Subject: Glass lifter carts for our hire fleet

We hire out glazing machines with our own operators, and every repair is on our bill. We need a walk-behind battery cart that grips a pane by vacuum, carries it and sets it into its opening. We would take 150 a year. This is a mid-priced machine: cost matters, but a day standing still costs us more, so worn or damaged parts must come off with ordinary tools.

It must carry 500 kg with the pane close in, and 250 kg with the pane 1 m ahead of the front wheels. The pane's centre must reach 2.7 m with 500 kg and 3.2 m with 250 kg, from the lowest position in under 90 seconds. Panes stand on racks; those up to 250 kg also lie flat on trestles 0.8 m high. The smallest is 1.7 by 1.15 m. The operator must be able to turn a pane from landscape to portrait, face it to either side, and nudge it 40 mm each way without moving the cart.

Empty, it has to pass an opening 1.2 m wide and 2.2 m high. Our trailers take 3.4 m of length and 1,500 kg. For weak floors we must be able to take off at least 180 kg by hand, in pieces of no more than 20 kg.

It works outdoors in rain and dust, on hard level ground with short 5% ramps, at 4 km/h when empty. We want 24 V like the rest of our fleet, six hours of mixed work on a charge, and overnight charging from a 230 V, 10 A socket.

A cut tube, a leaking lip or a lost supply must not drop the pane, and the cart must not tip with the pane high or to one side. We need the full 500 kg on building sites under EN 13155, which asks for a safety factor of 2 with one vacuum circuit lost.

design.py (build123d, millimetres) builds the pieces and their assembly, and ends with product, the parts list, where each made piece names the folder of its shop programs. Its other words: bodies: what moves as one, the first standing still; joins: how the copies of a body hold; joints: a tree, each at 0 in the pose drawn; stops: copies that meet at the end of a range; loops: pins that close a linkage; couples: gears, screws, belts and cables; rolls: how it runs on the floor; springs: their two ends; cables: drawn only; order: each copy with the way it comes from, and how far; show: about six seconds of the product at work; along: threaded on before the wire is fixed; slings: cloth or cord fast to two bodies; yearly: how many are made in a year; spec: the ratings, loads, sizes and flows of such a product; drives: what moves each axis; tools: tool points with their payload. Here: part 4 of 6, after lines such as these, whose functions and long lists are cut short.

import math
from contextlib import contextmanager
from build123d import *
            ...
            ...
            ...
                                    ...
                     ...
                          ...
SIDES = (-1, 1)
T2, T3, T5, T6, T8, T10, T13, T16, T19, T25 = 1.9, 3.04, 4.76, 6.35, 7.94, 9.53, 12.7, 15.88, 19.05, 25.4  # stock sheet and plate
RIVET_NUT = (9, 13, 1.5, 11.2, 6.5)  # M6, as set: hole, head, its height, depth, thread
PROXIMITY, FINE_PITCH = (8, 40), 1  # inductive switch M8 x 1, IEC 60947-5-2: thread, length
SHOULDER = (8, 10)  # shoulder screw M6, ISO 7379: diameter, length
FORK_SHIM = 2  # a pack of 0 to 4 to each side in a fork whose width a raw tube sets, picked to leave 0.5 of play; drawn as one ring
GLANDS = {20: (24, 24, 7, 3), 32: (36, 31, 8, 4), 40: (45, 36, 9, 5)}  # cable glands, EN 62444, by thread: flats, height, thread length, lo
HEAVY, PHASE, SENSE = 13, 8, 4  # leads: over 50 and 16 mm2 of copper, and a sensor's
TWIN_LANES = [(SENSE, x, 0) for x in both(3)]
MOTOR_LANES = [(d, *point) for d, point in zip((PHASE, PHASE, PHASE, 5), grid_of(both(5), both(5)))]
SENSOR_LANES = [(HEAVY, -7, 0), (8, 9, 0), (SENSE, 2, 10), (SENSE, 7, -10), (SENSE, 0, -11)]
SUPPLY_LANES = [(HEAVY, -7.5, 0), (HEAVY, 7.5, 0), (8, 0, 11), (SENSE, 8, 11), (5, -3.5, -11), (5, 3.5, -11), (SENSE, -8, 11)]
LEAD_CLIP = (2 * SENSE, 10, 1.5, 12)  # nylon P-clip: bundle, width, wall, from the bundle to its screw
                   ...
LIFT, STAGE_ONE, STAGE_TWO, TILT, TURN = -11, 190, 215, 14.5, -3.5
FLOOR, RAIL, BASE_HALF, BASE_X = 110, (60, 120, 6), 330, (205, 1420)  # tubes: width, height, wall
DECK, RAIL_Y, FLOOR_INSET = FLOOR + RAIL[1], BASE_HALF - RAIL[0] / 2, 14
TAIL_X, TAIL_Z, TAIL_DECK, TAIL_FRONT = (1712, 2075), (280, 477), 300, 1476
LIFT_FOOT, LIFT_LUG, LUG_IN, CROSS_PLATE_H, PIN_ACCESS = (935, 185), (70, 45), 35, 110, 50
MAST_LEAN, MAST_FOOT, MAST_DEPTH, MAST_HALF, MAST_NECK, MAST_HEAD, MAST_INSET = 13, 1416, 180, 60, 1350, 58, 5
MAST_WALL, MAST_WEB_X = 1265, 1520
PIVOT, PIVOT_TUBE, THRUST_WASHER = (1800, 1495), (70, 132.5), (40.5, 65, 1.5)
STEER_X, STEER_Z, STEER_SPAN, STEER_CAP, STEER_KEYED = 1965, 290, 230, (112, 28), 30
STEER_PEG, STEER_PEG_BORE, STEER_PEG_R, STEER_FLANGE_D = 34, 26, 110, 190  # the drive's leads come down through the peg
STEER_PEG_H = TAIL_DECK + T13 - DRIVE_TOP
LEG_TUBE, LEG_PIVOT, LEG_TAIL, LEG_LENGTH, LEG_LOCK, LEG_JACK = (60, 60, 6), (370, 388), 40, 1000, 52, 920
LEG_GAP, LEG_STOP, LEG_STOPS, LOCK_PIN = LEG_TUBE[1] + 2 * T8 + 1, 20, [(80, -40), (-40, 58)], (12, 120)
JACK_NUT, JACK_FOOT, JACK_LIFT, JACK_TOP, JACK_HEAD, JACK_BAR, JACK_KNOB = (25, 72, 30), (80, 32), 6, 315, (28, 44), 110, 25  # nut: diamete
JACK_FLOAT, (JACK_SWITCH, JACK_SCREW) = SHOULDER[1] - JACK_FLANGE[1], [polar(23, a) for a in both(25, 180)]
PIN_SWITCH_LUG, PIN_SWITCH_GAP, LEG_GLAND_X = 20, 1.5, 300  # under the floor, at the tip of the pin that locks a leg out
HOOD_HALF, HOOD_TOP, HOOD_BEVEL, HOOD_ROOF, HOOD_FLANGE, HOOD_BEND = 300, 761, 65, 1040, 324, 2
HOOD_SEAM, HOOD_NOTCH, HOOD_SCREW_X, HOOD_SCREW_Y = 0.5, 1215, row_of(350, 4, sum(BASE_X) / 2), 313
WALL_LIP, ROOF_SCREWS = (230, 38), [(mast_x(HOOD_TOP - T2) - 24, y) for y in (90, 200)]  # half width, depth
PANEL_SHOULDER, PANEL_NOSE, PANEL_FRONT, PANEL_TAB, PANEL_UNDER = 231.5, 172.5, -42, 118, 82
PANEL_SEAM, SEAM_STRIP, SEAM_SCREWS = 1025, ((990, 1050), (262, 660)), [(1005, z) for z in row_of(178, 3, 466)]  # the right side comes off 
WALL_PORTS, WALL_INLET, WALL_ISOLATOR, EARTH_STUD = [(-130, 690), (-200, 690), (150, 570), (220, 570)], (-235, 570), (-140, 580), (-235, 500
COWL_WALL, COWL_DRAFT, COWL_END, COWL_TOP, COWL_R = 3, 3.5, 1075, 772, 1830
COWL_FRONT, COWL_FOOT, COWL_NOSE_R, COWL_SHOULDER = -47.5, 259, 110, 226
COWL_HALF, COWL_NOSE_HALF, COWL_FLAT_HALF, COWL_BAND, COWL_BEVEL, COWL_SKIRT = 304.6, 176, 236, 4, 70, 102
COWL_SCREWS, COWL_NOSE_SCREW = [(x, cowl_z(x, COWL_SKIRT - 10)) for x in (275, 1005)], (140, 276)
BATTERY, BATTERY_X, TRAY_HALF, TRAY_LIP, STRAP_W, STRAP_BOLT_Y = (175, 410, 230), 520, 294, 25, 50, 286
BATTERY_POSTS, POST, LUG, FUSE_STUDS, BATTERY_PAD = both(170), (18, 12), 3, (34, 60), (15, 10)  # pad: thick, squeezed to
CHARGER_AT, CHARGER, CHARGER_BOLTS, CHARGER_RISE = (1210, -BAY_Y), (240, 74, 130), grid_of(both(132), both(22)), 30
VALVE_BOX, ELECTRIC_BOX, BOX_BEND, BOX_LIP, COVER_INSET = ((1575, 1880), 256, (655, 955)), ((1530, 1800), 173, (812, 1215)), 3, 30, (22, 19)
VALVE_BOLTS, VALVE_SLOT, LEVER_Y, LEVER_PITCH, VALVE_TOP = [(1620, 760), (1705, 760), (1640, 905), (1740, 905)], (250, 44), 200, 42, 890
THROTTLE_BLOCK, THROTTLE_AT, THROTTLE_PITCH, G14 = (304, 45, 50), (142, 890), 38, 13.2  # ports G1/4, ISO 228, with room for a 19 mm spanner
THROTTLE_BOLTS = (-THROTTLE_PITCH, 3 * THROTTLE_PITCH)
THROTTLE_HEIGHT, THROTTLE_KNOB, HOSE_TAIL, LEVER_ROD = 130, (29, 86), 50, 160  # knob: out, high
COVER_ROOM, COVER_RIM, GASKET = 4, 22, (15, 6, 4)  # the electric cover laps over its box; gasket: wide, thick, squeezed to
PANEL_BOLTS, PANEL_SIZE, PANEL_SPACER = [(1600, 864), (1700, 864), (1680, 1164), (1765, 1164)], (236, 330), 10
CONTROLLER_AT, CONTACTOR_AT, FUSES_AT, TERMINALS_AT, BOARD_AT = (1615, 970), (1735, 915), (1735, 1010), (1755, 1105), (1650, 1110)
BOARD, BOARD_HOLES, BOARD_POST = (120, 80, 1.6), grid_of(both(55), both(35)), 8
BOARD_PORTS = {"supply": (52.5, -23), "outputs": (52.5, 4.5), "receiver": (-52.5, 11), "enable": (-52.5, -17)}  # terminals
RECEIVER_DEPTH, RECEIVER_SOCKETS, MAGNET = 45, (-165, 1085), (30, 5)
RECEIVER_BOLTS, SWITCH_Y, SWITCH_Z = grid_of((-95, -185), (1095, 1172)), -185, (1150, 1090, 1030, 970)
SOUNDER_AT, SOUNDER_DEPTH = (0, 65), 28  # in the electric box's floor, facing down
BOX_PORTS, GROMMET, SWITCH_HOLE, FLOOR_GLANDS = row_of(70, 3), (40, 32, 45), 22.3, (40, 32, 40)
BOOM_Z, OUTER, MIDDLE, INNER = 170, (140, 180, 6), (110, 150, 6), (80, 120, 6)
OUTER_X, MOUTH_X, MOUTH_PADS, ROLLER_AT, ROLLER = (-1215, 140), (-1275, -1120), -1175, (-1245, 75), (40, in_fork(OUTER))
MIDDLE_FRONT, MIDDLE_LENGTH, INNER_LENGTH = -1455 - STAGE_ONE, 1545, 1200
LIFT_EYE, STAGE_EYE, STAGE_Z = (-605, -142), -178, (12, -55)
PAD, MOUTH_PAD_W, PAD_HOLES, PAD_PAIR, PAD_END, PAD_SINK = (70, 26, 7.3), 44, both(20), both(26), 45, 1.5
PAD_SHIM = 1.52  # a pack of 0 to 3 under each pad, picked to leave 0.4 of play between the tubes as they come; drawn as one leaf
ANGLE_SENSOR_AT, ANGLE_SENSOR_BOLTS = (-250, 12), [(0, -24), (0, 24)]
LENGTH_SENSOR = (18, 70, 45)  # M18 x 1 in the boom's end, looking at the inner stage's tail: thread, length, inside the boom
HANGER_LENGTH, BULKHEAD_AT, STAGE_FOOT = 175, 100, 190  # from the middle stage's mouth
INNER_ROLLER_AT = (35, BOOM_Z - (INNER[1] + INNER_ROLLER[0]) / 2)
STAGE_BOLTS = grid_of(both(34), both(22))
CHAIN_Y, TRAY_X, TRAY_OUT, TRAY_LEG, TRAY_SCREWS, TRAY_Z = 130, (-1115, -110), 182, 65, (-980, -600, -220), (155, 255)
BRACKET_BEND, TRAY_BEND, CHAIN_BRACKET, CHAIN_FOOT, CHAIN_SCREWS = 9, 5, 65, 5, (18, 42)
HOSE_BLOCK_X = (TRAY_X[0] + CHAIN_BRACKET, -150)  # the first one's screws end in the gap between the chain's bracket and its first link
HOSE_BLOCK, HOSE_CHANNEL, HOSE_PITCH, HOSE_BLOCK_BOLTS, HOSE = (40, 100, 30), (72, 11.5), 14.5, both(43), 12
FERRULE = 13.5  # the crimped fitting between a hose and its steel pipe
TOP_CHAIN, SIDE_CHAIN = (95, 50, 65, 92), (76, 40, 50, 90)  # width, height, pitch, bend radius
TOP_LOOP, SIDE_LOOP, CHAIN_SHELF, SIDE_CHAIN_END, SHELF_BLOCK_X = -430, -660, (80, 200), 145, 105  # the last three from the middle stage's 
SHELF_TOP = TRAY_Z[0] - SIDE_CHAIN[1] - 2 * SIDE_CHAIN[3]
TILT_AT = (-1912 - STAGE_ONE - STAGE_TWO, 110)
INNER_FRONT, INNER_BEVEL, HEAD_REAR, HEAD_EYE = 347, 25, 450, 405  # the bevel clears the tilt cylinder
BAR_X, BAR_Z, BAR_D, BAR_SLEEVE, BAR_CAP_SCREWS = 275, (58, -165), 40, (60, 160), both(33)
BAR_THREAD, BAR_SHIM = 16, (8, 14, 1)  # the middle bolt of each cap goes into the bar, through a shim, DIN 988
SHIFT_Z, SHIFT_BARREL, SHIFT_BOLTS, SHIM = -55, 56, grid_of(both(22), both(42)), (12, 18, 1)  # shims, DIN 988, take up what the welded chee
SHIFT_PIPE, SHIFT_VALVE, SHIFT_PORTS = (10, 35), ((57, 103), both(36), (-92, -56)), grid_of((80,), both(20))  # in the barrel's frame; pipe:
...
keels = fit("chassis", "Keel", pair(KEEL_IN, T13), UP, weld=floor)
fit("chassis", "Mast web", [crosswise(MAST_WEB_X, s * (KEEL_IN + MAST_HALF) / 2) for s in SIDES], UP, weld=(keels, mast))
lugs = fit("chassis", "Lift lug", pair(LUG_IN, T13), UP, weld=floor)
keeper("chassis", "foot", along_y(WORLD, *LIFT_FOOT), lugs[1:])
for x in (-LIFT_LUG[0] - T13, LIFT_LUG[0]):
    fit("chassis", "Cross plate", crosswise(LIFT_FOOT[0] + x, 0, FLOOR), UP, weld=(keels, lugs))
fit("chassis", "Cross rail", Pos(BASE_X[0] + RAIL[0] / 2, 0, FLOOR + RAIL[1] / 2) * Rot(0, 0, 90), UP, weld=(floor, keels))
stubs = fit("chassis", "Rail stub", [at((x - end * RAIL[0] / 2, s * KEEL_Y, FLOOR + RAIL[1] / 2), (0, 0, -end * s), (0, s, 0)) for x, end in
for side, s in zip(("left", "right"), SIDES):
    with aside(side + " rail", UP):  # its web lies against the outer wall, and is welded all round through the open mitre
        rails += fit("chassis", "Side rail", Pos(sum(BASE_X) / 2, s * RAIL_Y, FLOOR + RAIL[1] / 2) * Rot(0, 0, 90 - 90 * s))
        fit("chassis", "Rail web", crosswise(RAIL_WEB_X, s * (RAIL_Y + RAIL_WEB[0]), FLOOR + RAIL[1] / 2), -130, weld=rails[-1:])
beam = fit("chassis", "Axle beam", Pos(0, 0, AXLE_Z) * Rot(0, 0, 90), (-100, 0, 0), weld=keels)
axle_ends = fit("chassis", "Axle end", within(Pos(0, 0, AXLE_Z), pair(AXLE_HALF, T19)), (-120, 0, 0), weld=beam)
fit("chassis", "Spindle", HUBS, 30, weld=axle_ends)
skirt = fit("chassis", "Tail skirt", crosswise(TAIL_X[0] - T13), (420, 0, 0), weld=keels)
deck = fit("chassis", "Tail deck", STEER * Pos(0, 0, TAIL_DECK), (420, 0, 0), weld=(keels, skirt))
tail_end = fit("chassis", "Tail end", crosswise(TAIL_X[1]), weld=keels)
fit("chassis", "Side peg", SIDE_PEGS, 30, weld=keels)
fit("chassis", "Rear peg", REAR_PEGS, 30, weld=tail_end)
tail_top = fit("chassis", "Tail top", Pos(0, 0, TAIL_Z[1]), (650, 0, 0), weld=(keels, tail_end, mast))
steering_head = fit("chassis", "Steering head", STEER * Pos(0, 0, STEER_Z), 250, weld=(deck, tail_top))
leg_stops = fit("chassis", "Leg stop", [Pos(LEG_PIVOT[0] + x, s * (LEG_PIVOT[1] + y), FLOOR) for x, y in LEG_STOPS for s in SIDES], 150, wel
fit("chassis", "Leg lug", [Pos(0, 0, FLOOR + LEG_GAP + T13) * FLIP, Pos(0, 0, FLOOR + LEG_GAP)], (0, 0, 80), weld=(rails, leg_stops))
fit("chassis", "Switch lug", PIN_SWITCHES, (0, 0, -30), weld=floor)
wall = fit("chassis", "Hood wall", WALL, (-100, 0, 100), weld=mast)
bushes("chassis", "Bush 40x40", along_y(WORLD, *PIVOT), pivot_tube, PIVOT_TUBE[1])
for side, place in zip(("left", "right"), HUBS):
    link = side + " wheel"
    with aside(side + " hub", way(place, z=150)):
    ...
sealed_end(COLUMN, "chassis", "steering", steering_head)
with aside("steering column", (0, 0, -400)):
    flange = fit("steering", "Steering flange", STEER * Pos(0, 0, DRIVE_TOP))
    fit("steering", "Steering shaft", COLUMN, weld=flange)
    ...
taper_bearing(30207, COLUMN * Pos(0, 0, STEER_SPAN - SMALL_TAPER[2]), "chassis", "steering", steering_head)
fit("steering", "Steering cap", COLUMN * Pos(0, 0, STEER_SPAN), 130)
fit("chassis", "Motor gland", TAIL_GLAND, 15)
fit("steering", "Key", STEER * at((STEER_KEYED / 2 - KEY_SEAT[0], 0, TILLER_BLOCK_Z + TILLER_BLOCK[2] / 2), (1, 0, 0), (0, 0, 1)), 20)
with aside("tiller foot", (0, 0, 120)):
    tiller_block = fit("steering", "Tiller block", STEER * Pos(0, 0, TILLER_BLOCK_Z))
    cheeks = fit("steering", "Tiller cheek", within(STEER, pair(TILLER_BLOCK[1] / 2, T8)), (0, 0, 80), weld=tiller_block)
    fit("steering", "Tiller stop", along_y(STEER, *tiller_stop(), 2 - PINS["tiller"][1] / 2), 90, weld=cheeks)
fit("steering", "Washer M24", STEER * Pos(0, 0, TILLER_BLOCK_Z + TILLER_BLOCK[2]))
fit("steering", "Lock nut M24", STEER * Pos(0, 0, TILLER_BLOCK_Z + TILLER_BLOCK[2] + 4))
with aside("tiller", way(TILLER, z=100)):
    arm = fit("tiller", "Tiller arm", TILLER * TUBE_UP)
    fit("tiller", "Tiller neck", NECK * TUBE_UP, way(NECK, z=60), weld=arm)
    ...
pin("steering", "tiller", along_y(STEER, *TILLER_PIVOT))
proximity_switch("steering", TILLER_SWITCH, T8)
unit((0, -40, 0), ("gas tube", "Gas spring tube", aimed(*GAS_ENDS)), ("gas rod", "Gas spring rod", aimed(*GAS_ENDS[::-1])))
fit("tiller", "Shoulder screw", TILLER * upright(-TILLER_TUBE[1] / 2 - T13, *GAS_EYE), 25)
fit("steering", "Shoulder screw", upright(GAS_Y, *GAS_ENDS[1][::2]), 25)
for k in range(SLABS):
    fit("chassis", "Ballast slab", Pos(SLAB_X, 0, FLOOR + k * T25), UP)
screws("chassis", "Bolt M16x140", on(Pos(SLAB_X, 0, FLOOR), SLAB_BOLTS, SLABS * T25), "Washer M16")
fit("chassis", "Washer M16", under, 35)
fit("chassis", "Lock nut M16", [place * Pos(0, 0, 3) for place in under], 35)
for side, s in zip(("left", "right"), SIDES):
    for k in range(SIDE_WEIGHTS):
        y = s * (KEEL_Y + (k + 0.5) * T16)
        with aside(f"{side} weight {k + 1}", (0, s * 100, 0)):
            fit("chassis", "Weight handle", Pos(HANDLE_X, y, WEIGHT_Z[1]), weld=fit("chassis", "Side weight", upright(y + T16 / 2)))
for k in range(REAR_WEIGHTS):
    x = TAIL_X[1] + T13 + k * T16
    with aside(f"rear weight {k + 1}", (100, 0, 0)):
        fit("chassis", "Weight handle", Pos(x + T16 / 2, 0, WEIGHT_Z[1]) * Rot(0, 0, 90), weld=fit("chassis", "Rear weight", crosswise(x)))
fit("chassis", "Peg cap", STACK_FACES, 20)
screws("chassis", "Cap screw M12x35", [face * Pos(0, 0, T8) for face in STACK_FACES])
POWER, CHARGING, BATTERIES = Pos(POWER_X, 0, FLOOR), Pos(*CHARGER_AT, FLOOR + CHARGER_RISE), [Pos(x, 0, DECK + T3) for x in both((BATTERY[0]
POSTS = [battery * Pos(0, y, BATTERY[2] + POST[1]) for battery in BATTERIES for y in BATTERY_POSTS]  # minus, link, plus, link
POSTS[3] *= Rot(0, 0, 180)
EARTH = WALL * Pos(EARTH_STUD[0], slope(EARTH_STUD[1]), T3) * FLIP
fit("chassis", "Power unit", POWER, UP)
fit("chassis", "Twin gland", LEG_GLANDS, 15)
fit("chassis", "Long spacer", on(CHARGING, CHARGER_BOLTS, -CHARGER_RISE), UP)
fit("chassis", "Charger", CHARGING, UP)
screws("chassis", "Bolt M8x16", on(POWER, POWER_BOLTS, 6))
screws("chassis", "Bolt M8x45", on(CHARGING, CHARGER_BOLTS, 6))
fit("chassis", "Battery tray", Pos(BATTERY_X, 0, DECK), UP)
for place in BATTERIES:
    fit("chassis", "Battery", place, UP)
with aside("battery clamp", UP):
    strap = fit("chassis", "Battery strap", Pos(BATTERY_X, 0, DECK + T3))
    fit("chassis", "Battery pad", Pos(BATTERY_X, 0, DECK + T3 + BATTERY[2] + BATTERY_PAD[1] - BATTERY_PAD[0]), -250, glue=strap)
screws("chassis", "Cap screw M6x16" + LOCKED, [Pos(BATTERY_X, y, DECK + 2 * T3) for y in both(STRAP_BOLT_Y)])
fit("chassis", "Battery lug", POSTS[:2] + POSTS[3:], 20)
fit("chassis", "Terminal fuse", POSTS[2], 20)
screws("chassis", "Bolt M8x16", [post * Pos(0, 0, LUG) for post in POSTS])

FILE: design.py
def panel_switch(piece, place):
    fit("chassis", piece, place, 55)
    fit("chassis", "Panel nut", place * FLIP * Pos(0, 0, T3), 50)


def grommets(places, wall):
    fit("chassis", "Grommet", places, 15, snap=wall)


def clinch_nuts(places, sheet):
    fit("chassis", "Clinch nut", places, 10, press=sheet)


def lid(group, piece, place, size, box):
    """Its nuts are pressed in before it is welded into the box."""
    half, depth, _ = box_size(size)
    with aside(group, way(place, z=40)):
        sheet = fit("chassis", piece, place, weld=box)
        clinch_nuts([place * upright(depth - T3, x, -COVER_INSET[1]) for x in both(half - COVER_INSET[0])], sheet)
    return sheet


ROOF = [(x, s * y) for x, y in ROOF_SCREWS for s in SIDES]
clinch_nuts([place * FLIP for place in on(WORLD, ROOF, HOOD_TOP - T2 - T3)], wall)
grommets(on(WALL, [(y, slope(z)) for y, z in WALL_PORTS]), wall)
panel_switch("Charge inlet", WALL * Pos(WALL_INLET[0], slope(WALL_INLET[1]), T3))
ISOLATOR = WALL * Pos(WALL_ISOLATOR[0], slope(WALL_ISOLATOR[1]))
fit("chassis", "Isolator", ISOLATOR, -45)
fit("chassis", "Panel nut", ISOLATOR * Pos(0, 0, T3), 45)
fit("chassis", "Earth stud", EARTH, -20, press=wall)
fit("chassis", "Earth tag", EARTH * Pos(0, 0, T3) * Rot(0, 0, -90), 20)
fit("chassis", "Lock nut M6", EARTH * Pos(0, 0, T3 + 0.8), 20)
LIFT_SENSOR, LIFT_THROTTLE = within(aimed(*LIFT_ENDS), LIFT_PORTS)
with aside("lift ram", way(aimed(*LIFT_ENDS), z=700)):
    bushed_ram("Lift", LIFT_ENDS, LIFT_EYES)
    fit("lift barrel", "Pressure sensor", LIFT_SENSOR, 20)
    fit("lift barrel", "Throttle valve", LIFT_THROTTLE, 20)
pin("chassis", "foot", along_y(WORLD, *LIFT_FOOT), [[0, PINS["foot"][1] + 1, 0], [0, 0, 250]])

# Valve box and electric box
(valve_x, valve_z), (electric_x, electric_z) = box_middle(VALVE_BOX), box_middle(ELECTRIC_BOX)
THROTTLE = Pos(VALVE_BOX[0][1] + THROTTLE_BLOCK[1] / 2, *THROTTLE_AT)
THROTTLE_PORTS = [(0, y) for y in row_of(THROTTLE_PITCH, 8)]
LEVERS = [(x, LEVER_Y) for x in row_of(LEVER_PITCH, 5, valve_x)]
VALVE_LIDS = [Pos(valve_x, MAST_HALF, VALVE_BOX[2][1]), Pos(valve_x, MAST_HALF, VALVE_BOX[2][0]) * Rot(0, 180, 0)]
LAPS = [crosswise(VALVE_BOX[0][1], MAST_HALF + y, z) for y, z in lap_screws()]
with aside("valve box", (0, 100, 0)):
    box = fit("chassis", "Valve box", Pos(0, MAST_HALF, 0))
    clinch_nuts([THROTTLE * crosswise(-THROTTLE_BLOCK[1] / 2 - T3, y) * FLIP for y in THROTTLE_BOLTS] + [place * Pos(0, 0, -T3) * FLIP for place in LAPS], box)
    valve_lid = lid("valve box top", "Valve box lid", VALVE_LIDS[0], VALVE_BOX, box)
    fit("chassis", "Edge trim", VALVE_LIDS[1], 15, snap=lid("valve box floor", "Valve box floor", VALVE_LIDS[1], VALVE_BOX, box))
fit("chassis", "Valve bank", Pos(0, MAST_HALF, 0), (0, 280, 0))
screws("chassis", "Bolt M8x20", [along_y(WORLD, x, z, MAST_HALF + T3 + 6) for x, z in VALVE_BOLTS])
fit("chassis", "Lever rod", on(WORLD, LEVERS, VALVE_TOP - 12 + LEVER_ROD), 100)
fit("chassis", "Lever boot", on(WORLD, LEVERS, VALVE_BOX[2][1]), 100, snap=valve_lid)
fit("chassis", "Lever knob", on(WORLD, LEVERS, VALVE_TOP - 28 + LEVER_ROD), 25)
with aside("throttles", (60, 0, 0)):  # a two-way throttle in one line of each cylinder; their knobs swing clear of the hoses beside them
    fit("chassis", "Throttle block", THROTTLE * Rot(0, 0, 90))
    fit("chassis", "Throttle valve", on(THROTTLE, THROTTLE_PORTS[1::2], THROTTLE_BLOCK[2] / 2), 20)
    fit("chassis", "Hose tail", on(THROTTLE, THROTTLE_PORTS[::2], THROTTLE_BLOCK[2] / 2) + on(THROTTLE * FLIP, THROTTLE_PORTS, THROTTLE_BLOCK[2] / 2), 20)
screws("chassis", "Cap screw M6x55", [THROTTLE * crosswise(THROTTLE_BLOCK[1] / 2, y) for y in THROTTLE_BOLTS])
VALVE_COVER, ELECTRIC_COVER = along_y(WORLD, valve_x, valve_z, MAST_HALF + VALVE_BOX[1]), upright(-MAST_HALF - ELECTRIC_BOX[1] - GASKET[2], electric_x, electric_z)
ELECTRIC_TOP, ELECTRIC_FLOOR = Pos(electric_x, -MAST_HALF, ELECTRIC_BOX[2][1]) * Rot(0, 0, 180), Pos(electric_x, -MAST_HALF, ELECTRIC_BOX[2][0]) * FLIP
HEAD_PORT, BOOM_PORT, AERIAL = (ELECTRIC_TOP * Pos(x, -SWITCH_Y - MAST_HALF) for x in BOX_PORTS)
FLOOR_PORTS = [ELECTRIC_FLOOR * Pos(x, -SWITCH_Y - MAST_HALF) * Rot(0, 0, a) for x, a in zip(BOX_PORTS, (0, -90, 0))]
SOUNDER = ELECTRIC_FLOOR * Pos(*SOUNDER_AT)
SWITCHES = [crosswise(ELECTRIC_BOX[0][1], SWITCH_Y, z) for z in SWITCH_Z]
with aside("electric box", (0, -100, 0)):
    box = fit("chassis", "Electric box", Pos(0, -MAST_HALF, 0))
    lid("electric box top", "Electric box top", ELECTRIC_TOP, ELECTRIC_BOX, box)
    lid("electric box floor", "Electric box floor", ELECTRIC_FLOOR, ELECTRIC_BOX, box)
    for piece, d, port in zip(("Cable", "Twin", "Sensor", "Motor", "Supply"), (20, 20, *FLOOR_GLANDS), (HEAD_PORT, BOOM_PORT, *FLOOR_PORTS)):
        fit("chassis", piece + " gland", port, 15)
        fit("chassis", f"Gland nut M{d}", port * FLIP * Pos(0, 0, T3), [way(port, z=-40), [0, -100, 0]])
    panel_switch("Sounder", SOUNDER)
    fit("chassis", "Aerial", AERIAL, 25)
    fit("chassis", "Panel nut", AERIAL * FLIP * Pos(0, 0, T3), [[0, 0, -40], [0, -100, 0]])
fit("chassis", "Spacer", on(PANEL, PANEL_BOLTS, -T6 - PANEL_SPACER), 170)
with aside("controls", (0, -200, 0)):
    fit("chassis", "Mounting plate", PANEL * Pos(0, 0, -T6))
    for piece, place in (("Traction controller", CONTROLLER_AT), ("Main contactor", CONTACTOR_AT), ("Fuse block", FUSES_AT)):
        fit("chassis", piece, PANEL * Pos(*place))
    fit("chassis", "Terminal block", PANEL * Pos(*TERMINALS_AT) * Rot(0, 0, 90))
    screws("chassis", "Button screw M5x12", on(PANEL, UNIT_SCREWS, 5))
    fit("chassis", "Standoff", on(PANEL, moved(BOARD_HOLES, BOARD_AT)), 15)
    fit("chassis", "Relay board", PANEL * Pos(*BOARD_AT, BOARD_POST))
    screws("chassis", "Button screw M3x6", on(PANEL, moved(BOARD_HOLES, BOARD_AT), BOARD_POST + BOARD[2]))
screws("chassis", "Bolt M8x30", on(PANEL, PANEL_BOLTS))
fit("chassis", "Receiver", Pos(ELECTRIC_BOX[0][0] + T3, 0, 0), (0, -170, 0))
screws("chassis", "Button screw M5x10", [crosswise(ELECTRIC_BOX[0][0], y, z) * FLIP for y, z in RECEIVER_BOLTS])
for piece, place in zip(("Stop button", "Charge gauge", "Key switch", "Vacuum switch"), SWITCHES):
    panel_switch(piece, place)
TRANSMITTER = MAST * at((MAST_DEPTH - MAST_INSET, 0, MAST_WALL - 120), (1, 0, 0), (0, 0, -1))
with aside("transmitter", way(TRANSMITTER, z=30)):
    transmitter = fit("chassis", "Transmitter", TRANSMITTER * Pos(0, 0, MAGNET[1]))
    fit("chassis", "Magnet", on(TRANSMITTER, [(x, 0) for x in both(60)]), -10, glue=transmitter, magnet=walls[1:])
lead_clip("chassis", CLIPS[0])

# The boom is built on a bench, with its stages and their cylinders
INNER_MOUTH = WRIST * Pos(INNER_FRONT, 0, BOOM_Z - TILT_AT[1])


def faces_of(frame, tube, x, inset=0, rows=((0,), (0,))):
    """Places on the near, far, top and bottom face of a tube, z outward."""
    width, height, _ = tube
    return outward(frame, width / 2 - inset, [(x, z) for z in rows[0]]) + [frame * Pos(x, 0, 0) * turn * Pos(0, y, height / 2 - inset) for turn in (WORLD, FLIP) for y in rows[1]]


def pad_screws(pads, z): return [pad * Pos(x, 0, z) for pad in pads for x in PAD_HOLES]


def mouth_pads(link, frame, tube, x, depth):
    """Pads and shims slide in between the tubes, at the sides and on top, and the tips of the screws peg them: they are shimmed anew with the boom assembled."""
    pads = faces_of(frame * Pos(0, 0, BOOM_Z), tube, x, tube[2], (PAD_PAIR, (0,)))[:5]
    for pad in pads:
        for piece, z in (("Mouth pad", PAD_SHIM), ("Mouth shim", 0)):
            fit(link, piece, pad * FLIP * Pos(0, 0, z), [way(BOOM, -depth), way(pad, z=90)])
    plates = outward(frame, tube[0] / 2 + T10, [(x, BOOM_Z)])
    fit(link, "Pad plate", plates, 20)
    screws(link, "Button screw M6x20", [plate * Pos(0, 0, T3) for plate in plates])
    screws(link, "Button screw M6x25", pad_screws(pads[:4], tube[2] + T10 + T3))
    screws(link, "Button screw M6x20", pad_screws(pads[4:], tube[2] + T6), "Washer M6")


def roller(name, link, place, tube):
    """Carries a stage at the mouth of the tube that it runs in."""
    with aside(name, way(BOOM, z=-60)):
        bushes(name, "Bush 20x25", place, fit(name, name.capitalize(), place), in_fork(tube))
    shimmed_pin(link, name, place, tube)


def tail_pads(link, frame, tube, length):
    pads = faces_of(frame, tube, length - PAD_END, 0, tail_rows(tube))
    fit(link, "Tail shim", pads, 20)
    fit(link, "Wear pad", [pad * Pos(0, 0, PAD_SHIM) for pad in pads], 20)
    screws(link, "Sunk screw M6x16" + LOCKED, pad_screws(pads, PAD_SHIM + PAD[2] - PAD_SINK))


def hose_blocks(link, places):
    fit(link, "Hose block", places, 30)
    screws(link, "Cap screw M5x35", [place * Pos(0, y, HOSE_BLOCK[2]) for place in places for y in HOSE_BLOCK_BOLTS])


ANGLE_SENSOR = along_y(BOOM, *ANGLE_SENSOR_AT, -OUTER[0] / 2)
LENGTH_WINDOW, LIFT_PIN = BOOM_END * Pos(0, 0, -LENGTH_SENSOR[2]), BOOM * upright(0, *LIFT_EYE)
with aside("boom", way(BOOM, z=400)):
    outer = fit("boom", "Outer boom", BOOM * Pos(0, 0, BOOM_Z))
    fit("boom", "Boom end", BOOM_END, weld=outer)
    boom_plates = fit("boom", "Boom plate", within(BOOM, pair(OUTER[0] / 2, T13)), way(BOOM, z=-100), weld=outer)
    keeper("boom", "lift", LIFT_PIN, boom_plates[:1])
    keeper("boom", "boom", along_y(BOOM, 0, 0), boom_plates[1:])
    mouth = fit("boom", "Mouth plate", within(BOOM, pair(OUTER[0] / 2, T10)), way(BOOM, -120), weld=outer)
    fit("boom", "Mouth band", BOOM * Pos(0, 0, BOOM_Z + OUTER[1] / 2), weld=(outer, mouth))
    fit("boom", "Angle sensor", ANGLE_SENSOR, way(BOOM, z=-100))
    screws("boom", "Button screw M5x12", on(ANGLE_SENSOR, ANGLE_SENSOR_BOLTS, 5))
    fit("boom", "Length sensor", LENGTH_WINDOW, 60)
    fit("boom", "Sensor nut", BOOM_END * Pos(0, 0, T5), 30)
    lead_clip("boom", CLIPS[1])
    with aside("middle stage", way(BOOM, -1200)):
        middle = fit("middle stage", "Middle boom", MOUTH * Pos(0, 0, BOOM_Z))
        bulkhead = fit("middle stage", "Bulkhead", MOUTH * crosswise(BULKHEAD_AT), way(BOOM, z=-60), weld=middle)
        hangers = fit("middle stage", "Hanger", within(MOUTH, pair(MIDDLE[0] / 2, T10)), way(BOOM, -240), weld=(middle, bulkhead))
        fit("middle stage", "Middle band", MOUTH * Pos(0, 0, BOOM_Z + MIDDLE[1] / 2), weld=middle)
        fit("middle stage", "Chain shelf", MOUTH * Pos(0, 0, SHELF_TOP), (0, -60, 0), weld=hangers[:1])
        tail_pads("middle stage", MOUTH * Pos(0, 0, BOOM_Z), MIDDLE, MIDDLE_LENGTH)
    mouth_pads("boom", BOOM, OUTER, MOUTH_PADS, 140)
    roller("roller", "boom", along_y(BOOM, *ROLLER_AT), OUTER)
    with aside("inner stage", way(BOOM, -900)):
        inner = fit("inner stage", "Inner boom", INNER_MOUTH)
        fit("inner stage", "Inner boom end", INNER_MOUTH * crosswise(INNER_LENGTH), weld=inner)
        head_plates = fit("inner stage", "Head plate", within(WRIST, pair(INNER[0] / 2, T13)), way(BOOM, -120), weld=inner)
        fit("inner stage", "Chain post", WRIST, (0, 60, 0), weld=head_plates[1:])
        for z in BAR_Z:
            bushes("inner stage", "Bush 40x40", along_y(WRIST, BAR_X, z), fit("inner stage", "Guide sleeve", along_y(WRIST, BAR_X, z), 170, weld=head_plates), BAR_SLEEVE[1])
        tail_pads("inner stage", INNER_MOUTH, INNER, INNER_LENGTH)
    mouth_pads("middle stage", MOUTH, MIDDLE, PAD_END, 90)
    roller("inner roller", "middle stage", along_y(MOUTH, *INNER_ROLLER_AT), MIDDLE)
    ram("First stage", STAGE_ENDS, way(BOOM, z=-250), "middle stage", "boom")
    shimmed_pin("boom", "stage", along_y(BOOM, STAGE_EYE, STAGE_Z[0]), OUTER)
    shimmed_pin("middle stage", "hanger", along_y(MOUTH, STAGE_FOOT, STAGE_Z[0]), MIDDLE)
    ram("Second stage", (spot(STAGE_TWO_RAM), HEAD_PIN), way(BOOM, z=-200), "middle stage", "inner stage")
    screws("middle stage", "Bolt M10x30", on(STAGE_TWO_RAM, STAGE_BOLTS, STAGE_BARRELS[1] + T16))
    shimmed_pin("inner stage", "head", along_y(WRIST, HEAD_EYE, STAGE_Z[1] - TILT_AT[1]), INNER)
fit("boom", "Thrust washer", outward(BOOM, OUTER[0] / 2 - FORK_SHIM - THRUST_WASHER[2], [(0, 0)]), (120, 0, 0))
shimmed_pin("boom", "boom", along_y(BOOM, 0, 0), OUTER, (120, 0, 0))
shimmed_pin("boom", "lift", LIFT_PIN, OUTER, way(BOOM, -250, 0, -60))

# Wrist: side shift and tilt
SHIFT_TAILS = [place * FLIP for place in on(SHIFTER, SHIFT_PORTS, SHIFT_VALVE[2][0])]
unit(way(WRIST, -180), ("inner stage", "Shift barrel", SHIFTER), ("wrist", "Shift rod", SHIFTER))
fit("inner stage", "Hose tail", SHIFT_TAILS, 20)
screws("inner stage", "Bolt M8x25", on(SHIFTER, SHIFT_BOLTS, INNER[0] / 2 + T13 + 12))
with aside("wrist", way(WRIST, -520)):
    web = fit("wrist", "Wrist web", WRIST * crosswise(WRIST_WEB[0]))
    necks = []
    for piece, s, turn in zip(("Left cheek", "Right cheek"), SIDES, (FLIP, WORLD)):
        with aside(piece.lower(), (0, s * 60, 0)):
            necks += fit("wrist", piece, WRIST, weld=web)
            fit("wrist", "Neck rib", WRIST * Pos(0, 0, NECK_RIB[2] + T13 / 2) * turn * Pos(0, 0, -T13 / 2), (0, -s * 40, 0), weld=necks[-1:])
    fit("wrist", "Neck tie", WRIST * Pos(0, 0, NECK_Z[0] - T13), -40, weld=necks)
    keeper("wrist", "tilt", along_y(WRIST, 0, 0), necks[1:])
    keeper("wrist", "anchor", along_y(WRIST, *TILT_ANCHOR), necks[1:])
fit("wrist", "Guide bar", [along_y(WRIST, BAR_X, z) for z in BAR_Z], 300)
caps = outward(WRIST, CHEEK_OUT, [(BAR_X, z) for z in BAR_Z])
fit("wrist", "Bar shim", [cap * Pos(0, 0, -BAR_SHIM[2]) for cap in caps], 20)
fit("wrist", "Bar cap", caps, 20)
screws("wrist", "Bolt M8x20", [cap * Pos(0, 0, T6) for cap in caps])
screws("wrist", "Bolt M8x16", [cap * Pos(0, y, T6) for cap in caps for y in BAR_CAP_SCREWS])
fit("wrist", "Shim", outward(WRIST, ROD_END, [(BAR_X, SHIFT_Z)]), way(WRIST, 70))
screws("wrist", "Bolt M12x30" + LOCKED, outward(WRIST, CHEEK_OUT, [(BAR_X, SHIFT_Z)]))


def slewing_drive(place, angle, come, fixed, moving, name, motor):
    unit(come, (fixed, name + " housing", place), (moving, name + " ring", place * Rot(0, 0, angle)), (fixed, name + " gearbox", place), (fixed, name + " motor", place * motor))
    screws(fixed, "Cap screw M12x80", on(place, SLEW_BOLTS, SLEW[1]))


with aside("knuckle", way(WRIST, -800)):
    shelf = fit("knuckle", "Knuckle shelf", HEAD * Pos(TURN_X, 0, SHELF_UNDER))
    horns = fit("knuckle", "Horn", within(HEAD, pair(FORK_IN, T13)), way(HEAD, z=60), weld=shelf)
    keeper("knuckle", "short", along_y(HEAD, *HORN_EYE), horns[1:])
    bushes("knuckle", "Bush 30x30", along_y(HEAD, 0, 0), fit("knuckle", "Knuckle tube", along_y(HEAD, 0, 0), 200, weld=horns), KNUCKLE_TUBE[1])
    slewing_drive(TURN_DRIVE, -TURN, (0, -260, 0), "knuckle", "swivel", "Turn", at(TURN_MOTOR, (-1, 0, 0)))
    fit("knuckle", "Head controller", HEAD_CONTROLLER)
    screws("knuckle", "Button screw M5x12", on(HEAD_CONTROLLER, HEAD_CONTROLLER_BOLTS, 5))
    with aside("tilt ram", way(WRIST, z=150)):
        bushed_ram("Tilt", TILT_ENDS, TILT_EYES)
    pin("knuckle", "short", along_y(HEAD, *HORN_EYE))
pin("wrist", "tilt", along_y(WRIST, 0, 0))
pin("wrist", "anchor", along_y(WRIST, *TILT_ANCHOR))

# Head: side turn and rotation
PLATE_BACK = ROTATE_DRIVE * Pos(0, 0, -T16)
with aside("swivel", way(HEAD, z=-200)):
    foot = fit("swivel", "Swivel foot", SWIVEL * Pos(0, 0, SWIVEL_Z - T19))
    plate = fit("swivel", "Swivel plate", PLATE_BACK, weld=foot)
    fit("swivel", "Swivel rib", SWIVEL * upright(T13 / 2, UPRIGHT_X, SWIVEL_Z - T19), way(HEAD, z=-60), weld=(foot, plate))
    slewing_drive(ROTATE_DRIVE, 0, 60, "swivel", "frame", "Rotation", at(ROTATE_MOTOR, (0, -1, 0)))
    rotor = unit(-115, ("swivel", "Slip ring stator", PLATE_BACK), ("frame", "Slip ring rotor", PLATE_BACK * Rot(0, 0, 90)))[1:]
    screws("swivel", "Button screw M5x10", on(PLATE_BACK * FLIP, SLIP_RING_BOLTS, 5))
screws("swivel", "Cap screw M12x35", on(SWIVEL * Pos(0, 0, SWIVEL_Z) * FLIP, RING_BOLTS, T19))

# Cup frame
with aside("frame", way(FRAME, z=100)):
    back = fit("frame", "Frame back", FRAME)
    frame_rails = fit("frame", "Frame rail", [FRAME * Rot(0, 0, a) * Pos(0, FRAME_RAIL, FRAME_Z) for a in (180, 0)], weld=back)
    ACROSS = FRAME * Pos(0, 0, FRAME_Z) * Rot(0, 0, 90)
    uprights = [name for y in both(UPRIGHT_AT)[::-1] for name in fit("frame", "Frame upright", ACROSS * Pos(0, y), weld=frame_rails) * 2]
    left_post, right_post = (fit("frame", "Frame post", ACROSS * Pos(0, y), weld=frame_rails) for y in both(CUP_PITCH)[::-1])
    arms = fit("frame", "Frame arm", [ACROSS * Rot(0, 0, 180), ACROSS], weld=frame_rails)
    carriers = left_post * 2 + arms + right_post * 2
    sleeves = fit("frame", "Stem sleeve", on(FRAME, CUP_SPOTS, FRAME_FACE + STEM_SLEEVE[2] - STEM_SLEEVE[1] / 2), weld=carriers)
    fit("frame", "Rivet nut", on(FRAME, grid_of(both(UPRIGHT_AT), PLATE_SCREWS), FRAME_FACE), 20, crimp=uprights)
    for gauge, rail in zip(VACUUM_GAUGES, frame_rails[::-1]):
        fit("frame", "Rivet nut", on(gauge, VACUUM_GAUGE_BOLTS), 20, crimp=[rail])
        fit("frame", "Vacuum gauge", gauge * Pos(0, 0, RIVET_NUT[2]), 20)
        screws("frame", "Button screw M6x16" + LOCKED, on(gauge, VACUUM_GAUGE_BOLTS, RIVET_NUT[2] + 2))
    fit("frame", "Tube plug 40", [FRAME * at((x, math.copysign(POST_END, y), FRAME_Z), (0, y, 0), (1, 0, 0)) for x, y in CUP_SPOTS], 20, press=carriers)
screws("frame", "Cap screw M12x25" + LOCKED, on(FRAME, RING_BOLTS, T8))
fit("frame", "Rotor bush", on(FRAME, SLIP_ROTOR_PINS), 15, press=(back, rotor))
for piece, place in (("Vacuum pump", PUMP_AT), ("Vacuum tank", TANK_AT), ("Vacuum block", VACUUM_BLOCK_AT)):
    fit("frame", piece, [circuit * Pos(*place) for circuit in CIRCUITS], 100)
screws("frame", "Button screw M5x10", on(FRAME, VACUUM_SCREWS, T8 + 5))
for k, place in enumerate(CUPS):
    link = f"cup {k + 1}"
    fit("frame", "Cup spring", place * Pos(0, 0, STEM_SEAT), -40)
    with aside(link, way(place, z=-130)):
        disc = fit(link, "Cup disc", place)
        fit(link, "Cup pad", place, -30, overmould=disc)
        fit(link, "Cup stem", place, 30)  # with thread lock
        for piece, port in zip(("Cup valve", "Cup switch"), on(place, CUP_PORTS, DISC_BACK[1])):
            fit(link, piece, port, 20)
    fit(link, "Washer M16", place * Pos(0, 0, STEM_END), 35)
    fit(link, "Lock nut M16", place * Pos(0, 0, STEM_END + 3), 35)
ties = [enter("frame", "Cable tie", FRAME * at((x, y, FRAME_Z), (0, x, 0), (0, 0, -1))) for x, y in grid_of(both(CUP_PITCH), both(TIE_Y))]

STEPS[-1].append({"put": ties, "in_place": "tied"})
join("tie", ties, left_post * 2 + right_post * 2)

# Drag chains and hose blocks
fit("boom", "Chain tray", TRAYS[:1], (0, -60, 0))
fit("boom", "Chain tray", TRAYS[1:], (0, 60, 0))
screws("boom", "Button screw M6x12" + LOCKED, [along_y(tray, x, 15 - TRAY_LEG, T5) for tray in TRAYS for x in TRAY_SCREWS], "Washer M6")
hose_blocks("boom", [tray * Pos(x, CHAIN_Y - OUTER[0] / 2, -T5) * FLIP for tray in TRAYS for x in HOSE_BLOCK_X])
hose_blocks("middle stage", [MOUTH * Pos(SHELF_BLOCK_X, -CHAIN_Y, SHELF_TOP)])
fit("boom", "Top chain", BOOM * Pos(0, CHAIN_Y, 0), (0, 150, 0))
fit("boom", "Side chain", BOOM * Pos(0, -CHAIN_Y, 0), (0, -150, 0))
for link, y, (x, z), turn, chain in (("boom", CHAIN_Y, TOP_CHAIN_ENDS[0], WORLD, TOP_CHAIN), ("inner stage", CHAIN_Y, TOP_CHAIN_ENDS[1], WORLD, TOP_CHAIN),
                                     ("boom", -CHAIN_Y, SIDE_CHAIN_ENDS[0], FLIP, SIDE_CHAIN), ("middle stage", -CHAIN_Y, SIDE_CHAIN_ENDS[1], WORLD, SIDE_CHAIN)):
    bracket = BOOM * Pos(x, y, z) * turn
    fit(link, "Button screw M5x10" + LOCKED, on(bracket, [(along, 0) for along in CHAIN_SCREWS], CHAIN_FOOT - chain[1] / 2), [way(bracket, z=70), (0, y, 0)])

# Covers, after the hoses and cables are laid
PLATE_FACE = FRAME_FACE + RIVET_NUT[2] + T2
fit("frame", "Centre plate", FRAME * Pos(0, 0, PLATE_FACE - T2))
screws("frame", "Button screw M6x16" + LOCKED, on(FRAME, grid_of(both(UPRIGHT_AT), PLATE_SCREWS), PLATE_FACE))
fit("chassis", "Valve cover", VALVE_COVER)
screws("chassis", "Button screw M6x10" + LOCKED, on(VALVE_COVER, cover_screws(VALVE_BOX), T2) + [place * Pos(0, 0, T2) for place in LAPS])
with aside("electric cover", (0, -60, 0)):
    cover = fit("chassis", "Electric cover", ELECTRIC_COVER)
    fit("chassis", "Cover gasket", ELECTRIC_COVER, -30, glue=cover)
    fit("chassis", "Gasket stop", on(ELECTRIC_COVER, cover_screws(ELECTRIC_BOX), -GASKET[2]), -30, glue=cover)
screws("chassis", "Button screw M6x16" + LOCKED, on(ELECTRIC_COVER, cover_screws(ELECTRIC_BOX), T2))
with aside("right roof", [[0, 110, 0], [-60, 0, 200]]):
    strip = fit("chassis", "Seam strip", upright(HOOD_HALF - T2))
    clinch_nuts([upright(HOOD_HALF - 2 * T2, x, z) for x, z in SEAM_SCREWS], strip)
    fit("chassis", "Right roof", WORLD, (0, 60, 0), weld=strip)
for piece, s in zip(("Left panel", "Right panel"), SIDES):
    with aside(piece.lower(), [[0, s * 110, 0], [-60, 0, 200]]):
        clinch_nuts([at((x, s * (HOOD_HALF - T2), z), (0, -s, 0)) for x, z in COWL_SCREWS] + [crosswise(PANEL_FRONT + T2, s * COWL_NOSE_SCREW[0], COWL_NOSE_SCREW[1])], fit("chassis", piece, WORLD))
screws("chassis", "Button screw M6x10" + LOCKED, on(WORLD, grid_of(HOOD_SCREW_X, both(HOOD_SCREW_Y)), DECK + T2) + [along_y(WORLD, x, z, HOOD_HALF) for x, z in SEAM_SCREWS])
fit("chassis", "Button screw M6x10" + LOCKED, on(WORLD, ROOF, HOOD_TOP), [[0, 0, 20], [-150, 0, 60]])
fit("chassis", "Cowl", WORLD, (-300, 0, 300))
screws("chassis", "Button screw M6x12", outward(WORLD, COWL_HALF - 4 * tan(COWL_DRAFT), COWL_SCREWS) +
       [at((COWL_FRONT + (COWL_NOSE_SCREW[1] - 6 - COWL_FOOT) * tan(COWL_DRAFT), y, COWL_NOSE_SCREW[1]), (-1, 0, 0)) for y in both(COWL_NOSE_SCREW[0])], "Washer M6")

# Outriggers
for side, s, place, jack in zip(("left", "right"), SIDES, LEGS, JACKS):
    link, screw, bar = side + " outrigger", side + " jack", JACK_TOP - 22 + JACK_HEAD[1] - 10
    with aside(link, (130, s * 110, 0)):
        leg = fit(link, "Outrigger", place)
        for turn in (WORLD, FLIP):
            fit(link, "Leg doubler", place * turn * Pos(0, 0, LEG_TUBE[1] / 2), 20, weld=leg)
        proximity_switch(link, JACK_SWITCHES[s > 0], LEG_TUBE[2], -45, [[0, 0, 37], [80, 0, 0]])  # its nut goes in through the leg's open end
        under = place * Pos(LEG_JACK, 0, -LEG_TUBE[1] / 2)
        fit(screw + " nut", "Jack nut", under * Pos(0, 0, -SHOULDER[1]), -70)
        fit(link, "Shoulder screw", under * Pos(*JACK_SCREW) * FLIP, 25)
        fit(link, "Tube plug 60", place * crosswise(LEG_LENGTH - LEG_TAIL), 25, press=leg)
        fit(link, "Lead plug 60", place * crosswise(-LEG_TAIL) * FLIP, 25, press=leg)
        fit(screw, "Jack foot", jack * Pos(0, 0, JACK_LIFT), -220)
        fit(screw, "Jam nut", jack * Pos(0, 0, JACK_TOP - 22 - 8), 40)
        fit(screw, "Jack head", jack * Pos(0, 0, JACK_TOP - 22), 30)
        fit(screw, "Jack bar", jack * crosswise(JACK_BAR / 2, 0, bar), 80)
        fit(screw, "Ball knob", [jack * at((end * (JACK_BAR / 2 - 12), 0, bar), (end, 0, 0)) for end in SIDES], 20)
    pin("chassis", "leg", Pos(LEG_PIVOT[0], s * LEG_PIVOT[1], FLOOR + LEG_GAP + T13 - PINS["leg"][1] / 2))
    fit(side + " lock pin", "Lock pin", Pos(LEG_PIVOT[0] + LEG_LOCK, s * LEG_PIVOT[1], FLOOR + LEG_GAP + T13), LOCK_PIN[1])
    proximity_switch("chassis", PIN_SWITCHES[s > 0], PIN_SWITCH_LUG, 25)


# ---------------------------------------------------------------- hoses and cables
HOSE_BLACK, PIPE, RED, BLUE, GREY = "black rubber", "zinc steel", "#e0552f plastic", "#3f74d0 plastic", "dark grey rubber"


def run(link, frame, *points): return [(link, spot(frame, *p)) for p in points]
def fixed(*points): return run("chassis", WORLD, *points)


def cable(d, finish, *runs):
    points = [point for part in runs for point in part]
    aims = [(Vector(b) - Vector(a)).normalized() for (_, a), (_, b) in zip(points, points[1:])]
    ways = [(a + b).normalized() for a, b in zip(aims[:1] + aims, aims + aims[-1:])]
    return {"d": d, "finish": finish, "through": [[link, parked(point, 1), parked(aim, 3)] for (link, point), aim in zip(points, ways)]}


def through_wall(port, y=0, z=0):
    """From the rear into the hood."""
    return run("chassis", WALL * Pos(WALL_PORTS[port][0] + y, slope(WALL_PORTS[port][1]) + z), (0, 0, 30), (0, 0, 0), (0, 0, -30))


def through_gland(place, d, lane):
    """From its dome to its thread."""
    _, height, length, _ = GLANDS[d]
    return run("chassis", place, *[(*lane[1:], z) for z in (height + 16, height, -length, -length - 12)])


def through_floor(port, lane):
    """From below into the electric box."""
    return through_gland(FLOOR_PORTS[port], FLOOR_GLANDS[port], (SENSOR_LANES, MOTOR_LANES, SUPPLY_LANES)[port][lane])


def along_tray(s, lane):
    """Through both hose blocks, and round to the mouth of the drag chain. Oil takes this turn in steel pipe, since it is too tight for a hose."""
    start = (SIDE_CHAIN_ENDS if s < 0 else TOP_CHAIN_ENDS)[0]
    y, z = s * CHAIN_Y + lane * HOSE_PITCH, TRAY_Z[s > 0] - s * (T5 + HOSE / 2)
    turn = [(TRAY_X[0] - 80 + 42 * cos(a), y, (z + start[1]) / 2 + s * 42 * sin(a)) for a in (270, 180, 90)]
    return run("boom", BOOM, *[(x, y, z) for x in (HOSE_BLOCK_X[1] + 20, HOSE_BLOCK_X[1] - 40, HOSE_BLOCK_X[0] + 40, HOSE_BLOCK_X[0] - 30)], *turn, (start[0], y, start[1]))


def to_tray(s, lane): return run("boom", BOOM, (-60, s * CHAIN_Y + lane * HOSE_PITCH, TRAY_Z[s > 0] - s * (T5 + HOSE / 2))) + along_tray(s, lane)[:1]


def through_chain(s, lane):
    """From the drag chain's mouth to its moving end."""
    chain, (start, end), loop, link = (SIDE_CHAIN, SIDE_CHAIN_ENDS, SIDE_LOOP, "middle stage") if s < 0 else (TOP_CHAIN, TOP_CHAIN_ENDS, TOP_LOOP, "inner stage")
    y, radius = s * CHAIN_Y + lane * HOSE_PITCH, chain[3]
    bend = [(loop + radius * cos(a), y, start[1] + s * radius * (1 + sin(a))) for a in (-90, -45, 0, 45, 90)]
    slant = lambda f: (loop + f * (end[0] + CHAIN_BRACKET - loop), y, bend[-1][2] + f * (end[1] - bend[-1][2]))
    return run("boom", BOOM, *[(x, y, start[1]) for x in (start[0], start[0] + 60, loop - 60)], *bend, slant(0.1)) + run(link, BOOM, slant(0.9), slant(1), (end[0], y, end[1]))


def spool_hose(spool, side):
    """From a port of the valve bank down through the floor of its box."""
    x, y = LEVERS[spool][0], LEVER_Y + 12 * side
    return fixed((x, y, 765), (x, y, 700), (x, y, VALVE_BOX[2][0] - 15))


def rising(k):
    x, y, z = spot(THROTTLE, *THROTTLE_PORTS[k], THROTTLE_BLOCK[2] / 2 + (THROTTLE_HEIGHT if k % 2 else HOSE_TAIL))
    return fixed((x, y, z), (x + 2, y, THROTTLE_AT[1] + 210))


hoses = []
for k, (_, y) in enumerate(THROTTLE_PORTS):
    x, y, z = spot(THROTTLE, 0, y, -THROTTLE_BLOCK[2] / 2 - HOSE_TAIL)
    port = spool_hose(4 - k // 2, 1 - 2 * (k % 2 == 0))
    sag = [(1808 + 16 * k, 110 + 44 * k, 590 - 8 * k), (1845 - 5 * k, y + 12 - 14 * k, 640), (x - 8, y, 740)] if k < 2 else [((x + port[0][1][0]) / 2, (y + LEVER_Y) / 2, 556 + (k % 2) * 12), (x - 2, y, 650)]
    hoses.append(cable(HOSE, HOSE_BLACK, port, fixed(*sag, (x, y, z - 30), (x, y, z))))
for k in range(4):  # to the telescope cylinders
    lane = k - 1.5
    y = -CHAIN_Y + lane * HOSE_PITCH
    valve = [(250 + 30 * (k % 2), -100, 25), (255 + 30 * (k % 2), -54, 12)] if k < 2 else [(250 + 28 * (k % 2), -84, -5), (262 + 28 * (k % 2), -76, -42), (262 + 28 * (k % 2), -54, -55)]
    clamp = [(SHELF_BLOCK_X + x, y, SHELF_TOP + HOSE / 2) for x in (10, -30)]
    hoses += [cable(HOSE, HOSE_BLACK, rising(k), fixed((1940 + 4 * k, 28 * k - 10, 1270), (2005 + 14 * k, 18 * k - 60, 1470)), run("boom", BOOM, (130 + 12 * k, y, 145)), to_tray(-1, lane)[:1]),
              cable(FERRULE, PIPE, to_tray(-1, lane)), cable(HOSE, PIPE, along_tray(-1, lane)), cable(HOSE, HOSE_BLACK, through_chain(-1, lane), run("middle stage", MOUTH, clamp[0])),
              cable(HOSE, PIPE, run("middle stage", MOUTH, *clamp, (25, y, -5), (75, y, 45), (190, y, 45), *valve))]
for k in range(4):  # to the tilt and shift cylinders; they rise ahead of the tiller's swing, and loop to the wrist for its side shift
    lane = k - 2
    y, port = CHAIN_Y + lane * HOSE_PITCH, THROTTLE_AT[0] + THROTTLE_PORTS[k + 4][1]
    end = (run("inner stage", WRIST, (420, y + 10, 320)) + run("wrist", WRIST, (300 - 16 * k, y + 5, 310), (225 - 16 * k, 50, 292)) + run("tilt barrel", aimed(*TILT_ENDS), (-14 * k, -66, 385), (7 - 14 * k, -56, 290)) if k < 2 else
           run("inner stage", WRIST, (450, y + 25, 320), (371 + 14 * (k - 2), 208, 285), (355 + 14 * (k - 2), 214, 150))
           + run("inner stage", SHIFT_TAILS[3 - k], (14 * (k - 2), -65, HOSE_TAIL + 74), (4 * (k - 2), -14, HOSE_TAIL + 50), (0, 0, HOSE_TAIL + 12), (0, 0, HOSE_TAIL)))
    hoses += [cable(HOSE, HOSE_BLACK, rising(k + 4), fixed((1912, port - 25, 1260), (1975 + 16 * k, y + 20, 1480)), run("boom", BOOM, (110 + 10 * k, y, 200)), to_tray(1, lane)[:1]),
              cable(FERRULE, PIPE, to_tray(1, lane)), cable(HOSE, PIPE, along_tray(1, lane)), cable(HOSE, HOSE_BLACK, through_chain(1, lane), end)]
for side in SIDES:  # to the lift cylinder, one line through its throttle; pressure and return from the power unit
    end = (fixed((1130, 225, 470)) + run("lift barrel", LIFT_THROTTLE, (10, 0, THROTTLE_HEIGHT + 50), (0, 0, THROTTLE_HEIGHT)) if side > 0 else
           fixed((1137, 38, 425)) + run("lift barrel", aimed(*LIFT_ENDS), (0, -120, LIFT_PORT_Z + 10), (0, LIFT_VALVE[1][0], LIFT_PORT_Z)))
    hoses.append(cable(HOSE, HOSE_BLACK, spool_hose(0, side), fixed((1590, 165 + 9 * side, 570)), through_wall(2, 7 * side), fixed((1250, 145 + 23 * side, 560)), end))
    hoses.append(cable(HOSE, HOSE_BLACK, fixed((1624, 165 + 10 * side, 790), (1614, LEVER_Y + 8 * side, 700), (1612, LEVER_Y + 8 * side, 640), (1565, 218 + 7 * side, 570)), through_wall(3, 7 * side),
                       fixed((1370, 190 + 9 * side, 545)), run("chassis", POWER, (25 * side + 10, 135, 400), (25 * side, 112, 320), (25 * side, 70, 295))))


def up_post(s):
    """Behind an outer post, through its tie, and round to the cup."""
    z = BACK_DEPTH - TUBE_D / 2
    return [*[(s * CUP_PITCH, y, z) for y in (140, *both(12, TIE_Y))], (s * 600, 275, z), (s * 505, 300, 62), (s * 476, 338, 92)]


tubes = []
for finish, turn, cups in ((RED, WORLD, (6, 3, 2)), (BLUE, Rot(0, 0, 180), (1, 4, 5))):
    frame = FRAME * turn
    courses = ([(104, 140, 34), (170, 140, 28), (235, 135, 32), (300, 70, 60), (320, -20, 62), (450, -60, 55), (570, -40, 36), *up_post(1)],
               [(104, 140, 21), (170, 130, 18), (235, 110, 27), (262, 30, 55), (280, -90, 45), (255, -225, 36), (170, -330, 70)],
               [(60, 156, 25), (20, 164, 27), (-150, 160, 25), (-240, 130, 30), (-340, 60, 50), (-550, 40, 22), *up_post(-1)])
    for course, cup, socket in zip(courses, cups, ((92, 130, 40), (92, 128, 22), (50, 150, 34))):
        x, z = CUP_PORT + CUP_VALVE[0], DISC_BACK[1] + CUP_VALVE[1]
        tubes.append(cable(TUBE_D, finish, run("frame", frame, *course), run(f"cup {cup}", CUPS[cup - 1], (x + 25, 0, z), (x, 0, z))))
        beside = [(a - 6 * math.copysign(1, a), b, c + 2) if abs(a) == CUP_PITCH else (a, b - 5, c + 5) for a, b, c in course[1:-1]]
        switch = CUPS[cup - 1] * Pos(*CUP_PORTS[1], DISC_BACK[1] + CUP_SWITCH[1])
        tubes.append(cable(3, GREY, run("frame", frame, socket, *beside), run(f"cup {cup}", switch, (95, 12, 8), (CUP_SWITCH[0] + 25, 0, 0), (CUP_SWITCH[0], 0, 0))))  # the cup's switch
    tubes.append(cable(TUBE_D, finish, run("frame", frame, (10, 122, 25), (27, 122, 25), (44, 122, 25))))  # pump to block
    tubes.append(cable(TUBE_D, finish, run("frame", frame, (92, 102, 28), (100, 102, 29), (108, 101, 31))))  # block to tank
    tubes.append(cable(6, finish, run("frame", frame, (82, 150, 38), (150, 160, 40), (230, 152, 22), (295, 120, 28), (VACUUM_GAUGE_X, 125, 35), (VACUUM_GAUGE_X, FRAME_RAIL - 30, 35.5))))  # block to gauge
    tubes.append(cable(5, GREY, run("frame", frame, (0, 3, 0), (2, 3, 25), (35, 45, 50), (55, 80, 50), (55, 96, 48))))  # slip ring to block
    tubes.append(cable(5, GREY, run("frame", frame, (55, 105, 58), (35, 105, 74), (10, 105, 55))))  # block to pump

FUSES, CONTACTOR, CONTROLLER, TERMINALS, RELAYS = (PANEL * Pos(*place) for place in (FUSES_AT, CONTACTOR_AT, CONTROLLER_AT, TERMINALS_AT, BOARD_AT))
SOLENOID, CHARGER_TOP, INLET = POWER * Pos(0, -80, 460), CHARGING * Pos(0, 0, CHARGER[2]), WALL * Pos(WALL_INLET[0], slope(WALL_INLET[1]), T3 - 25)


def held(frame, *points): return run("chassis", frame, *points)
def from_lug(post, y=0, z=0): return held(POSTS[post], (34, 0, 6.5), (75, y, 20 + z))
def from_fuse(k): return held(POSTS[2] * Pos(FUSE_STUDS[k], 0, 0), (0, 0, 25), (40, -22 * k, 55 - 20 * k))
def terminal(port, *onward): return held(RELAYS, (*BOARD_PORTS[port], 18), *onward)
def from_receiver(y, x): return fixed(*[(ELECTRIC_BOX[0][0] + T3 + RECEIVER_DEPTH / 2 + x, RECEIVER_SOCKETS[0] + y, RECEIVER_SOCKETS[1] - z) for z in (0, 22)])
def at_head(*points): return run("knuckle", HEAD_CONTROLLER, *points)

def head_gland(x, *onward): return at_head((x, 0, HEAD_CONTROLLER_TOP), *onward)
def through_clip(k, lane): return run(("chassis", "boom")[k], CLIPS[k], *[(lane * SENSE / 2 - LEAD_CLIP[3], y, LEAD_CLIP[2] + SENSE) for y in (16, 6, -6, -16)])


def from_mast(k, socket):
    """One of the boom's two sensor leads, from the clip on the mast into the top of the electric box."""
    return (through_clip(0, SIDES[k]) + fixed((1848, -55, 1280 - 5 * k), (1800, -95, 1290 - 5 * k), (1700, -170, 1292 - 5 * k)) + through_gland(BOOM_PORT, 20, TWIN_LANES[1 - k])
            + fixed((1625 + 6 * k, -200, 1085), (1580, -192, 1042 - 6 * k)) + from_receiver(*socket)[::-1])


def from_leg(s, k):
    """The lead of an outrigger's jack switch (0), with a loop at the leg's root, or of its pin switch (1): up through the floor and along the side bay."""
    jack = (run(("left", "right")[s > 0] + " outrigger", JACK_SWITCHES[s > 0], *[(-x, 0, PROXIMITY[1] + z) for x, z in ((0, -2), (0.5, 2), (5, 9), (14, 11.5), (45, 6))])
            + run(("left", "right")[s > 0] + " outrigger", LEGS[s > 0], *[(x, s * y, z) for x, y, z in ((780, -12, -14), (720, -19, -18), (660, -19, -18), (160, -19, -18), (100, -19, -18), (0, -19.5, -4), (-LEG_TAIL - 2, 0, 0), (-LEG_TAIL - 13, 14, 0))])
            + fixed(*[(x, s * y, z) for x, y, z in ((280, 392, 146), (282, 340, 118), (292, 305, 90), (297, 245, 76))]))
    lock = held(PIN_SWITCHES[s > 0], (0, 0, PROXIMITY[1])) + fixed(*[(x, s * y, z) for x, y, z in ((305, 434, 90), (298, 410, 90), (300, 310, 90), (303, 245, 76))])
    bay = ((325, 235, 172), (410, 259, 118), *[(x, 260, 113) for x in (470, 530, 1200, 1260)], (1320, 260, 122), (1348, 261, 175), (1352, 266, 330))
    return (jack, lock)[k] + through_gland(LEG_GLANDS[s > 0], 20, TWIN_LANES[k])[::-1] + fixed(*[(x, s * (y + 5 * k), z) for x, y, z in bay])


def to_drive(lane):
    """From the electric box to the drive's terminals. Between the gland in the tail and the bung in the steering peg lies a free loop of 285, of which either lock takes about 240."""
    d, x, y = lane
    middle = (TAIL_Z[1] + TAIL_DECK + T13) / 2
    bow = [Pos(STEER_X - STEER_PEG_R - out, 0, middle + up) * Rot(0, a, 0) for out, up, a in ((11, 50, 45), (48, 38, 85), (85, 26, 45), (96, 0, 0), (85, -26, -45), (48, -37, -85), (11, -48, -45))]
    under = [STEER * Pos(*point) * Rot(0, 0, turn) * Rot(-a, 0, 0) for *point, a, turn in ((-STEER_PEG_R, -10, 233, 45, 0), (-STEER_PEG_R, -38, 221, 80, 0), (-108, -82, 211, 78, 5), (-92, -113, 200, 80, 50), (-55, -122, 193, 90, 90), (-25, -122, 193, 90, 90))]
    slants = [Pos(*point) * Rot(0, 0, 45) * Rot(0, -a, 0) * Rot(0, 0, -45) for *point, a in ((1680, -170, 720, 45), (1760, -92, 650, 60), (1840, -15, 582, 45))]
    return (through_gland(FLOOR_PORTS[1], 32, (d, y, x))[::-1] + [("chassis", spot(place, x, y)) for place in slants] + through_gland(TAIL_GLAND, 32, lane) + [("chassis", spot(place, x, y)) for place in bow[:-1]]
            + [("steering", spot(place, x, y)) for place in (bow[-1], *[PEG * Pos(0, 0, z) for z in (STEER_PEG_H + 8, STEER_PEG_H, 3, -5)], *under)])


leads = [
    cable(HEAVY, RED, held(POSTS[1], (34, 0, 6.5), (BATTERY[0] / 2, 0, 12)), held(POSTS[3], (34, 0, 6.5))),
    cable(HEAVY, RED, from_fuse(0), fixed((1100, -160, 620)), held(ISOLATOR, (0, -18, -130), (0, -15, -60))),
    cable(HEAVY, HOSE_BLACK, held(ISOLATOR, (0, 15, -60), (4, 62, -105)), through_wall(0, 5, 5)[::-1], fixed((1640, -165, 645), (1725, -185, 675)), through_floor(2, 1), held(FUSES, (38, -90, 90), (10, -50, 65), (10, -35, 38))),
    cable(HEAVY, HOSE_BLACK, from_lug(0, -20, 20), fixed((700, -215, 570), (1100, -205, 650)), through_wall(1, -5, 5)[::-1], fixed((1580, -198, 712)), through_floor(0, 0), held(CONTROLLER, (-44, -75, 100), (-44, -52, 60))),
    cable(HEAVY, RED, held(FUSES, (-10, -35, 38), (-14, -48, 80), (-13, -80, 100)), held(CONTACTOR, (-13, 0, 72))),
    cable(HEAVY, RED, held(CONTACTOR, (13, 0, 72), (-10, -15, 120)), held(CONTROLLER, (55, -55, 110), (44, -52, 60))),
    cable(HEAVY, HOSE_BLACK, held(CONTACTOR, (13, -3, 72), (8, -35, 105)), through_floor(2, 0)[::-1], fixed((1712, -188, 695), (1635, -175, 662)), through_wall(0, -5, -5), held(SOLENOID, (70, -20, 70), (10, 0, 25), (0, 0, 0))),
    cable(HEAVY, HOSE_BLACK, held(POWER, (-57, 0, 440), (-95, -30, 440)), fixed((1090, -130, 570), (650, -125, 540)), from_lug(0, 20, 15)[::-1]),
    cable(6, RED, held(CHARGER_TOP, (-112, 10, 0), (-125, 10, 60)), fixed((850, -205, 490)), from_fuse(1)[::-1]),
    cable(6, HOSE_BLACK, held(CHARGER_TOP, (-112, -10, 0), (-125, -10, 60)), fixed((850, -235, 470), (600, -228, 485)), from_lug(0, -30, -8)[::-1]),
    cable(8, GREY, held(INLET, (0, 0, 0), (0, 0, -50)), held(CHARGER_TOP, (125, 0, 150), (112, 0, 0))),  # mains, with earth
    cable(4, "#9ac428 plastic", held(INLET, (0, -6, 0), (0, -20, -22)), held(EARTH * Pos(0, 0, T3), (0, -40, 20), (0, -22, 2.5))),  # earth to the frame
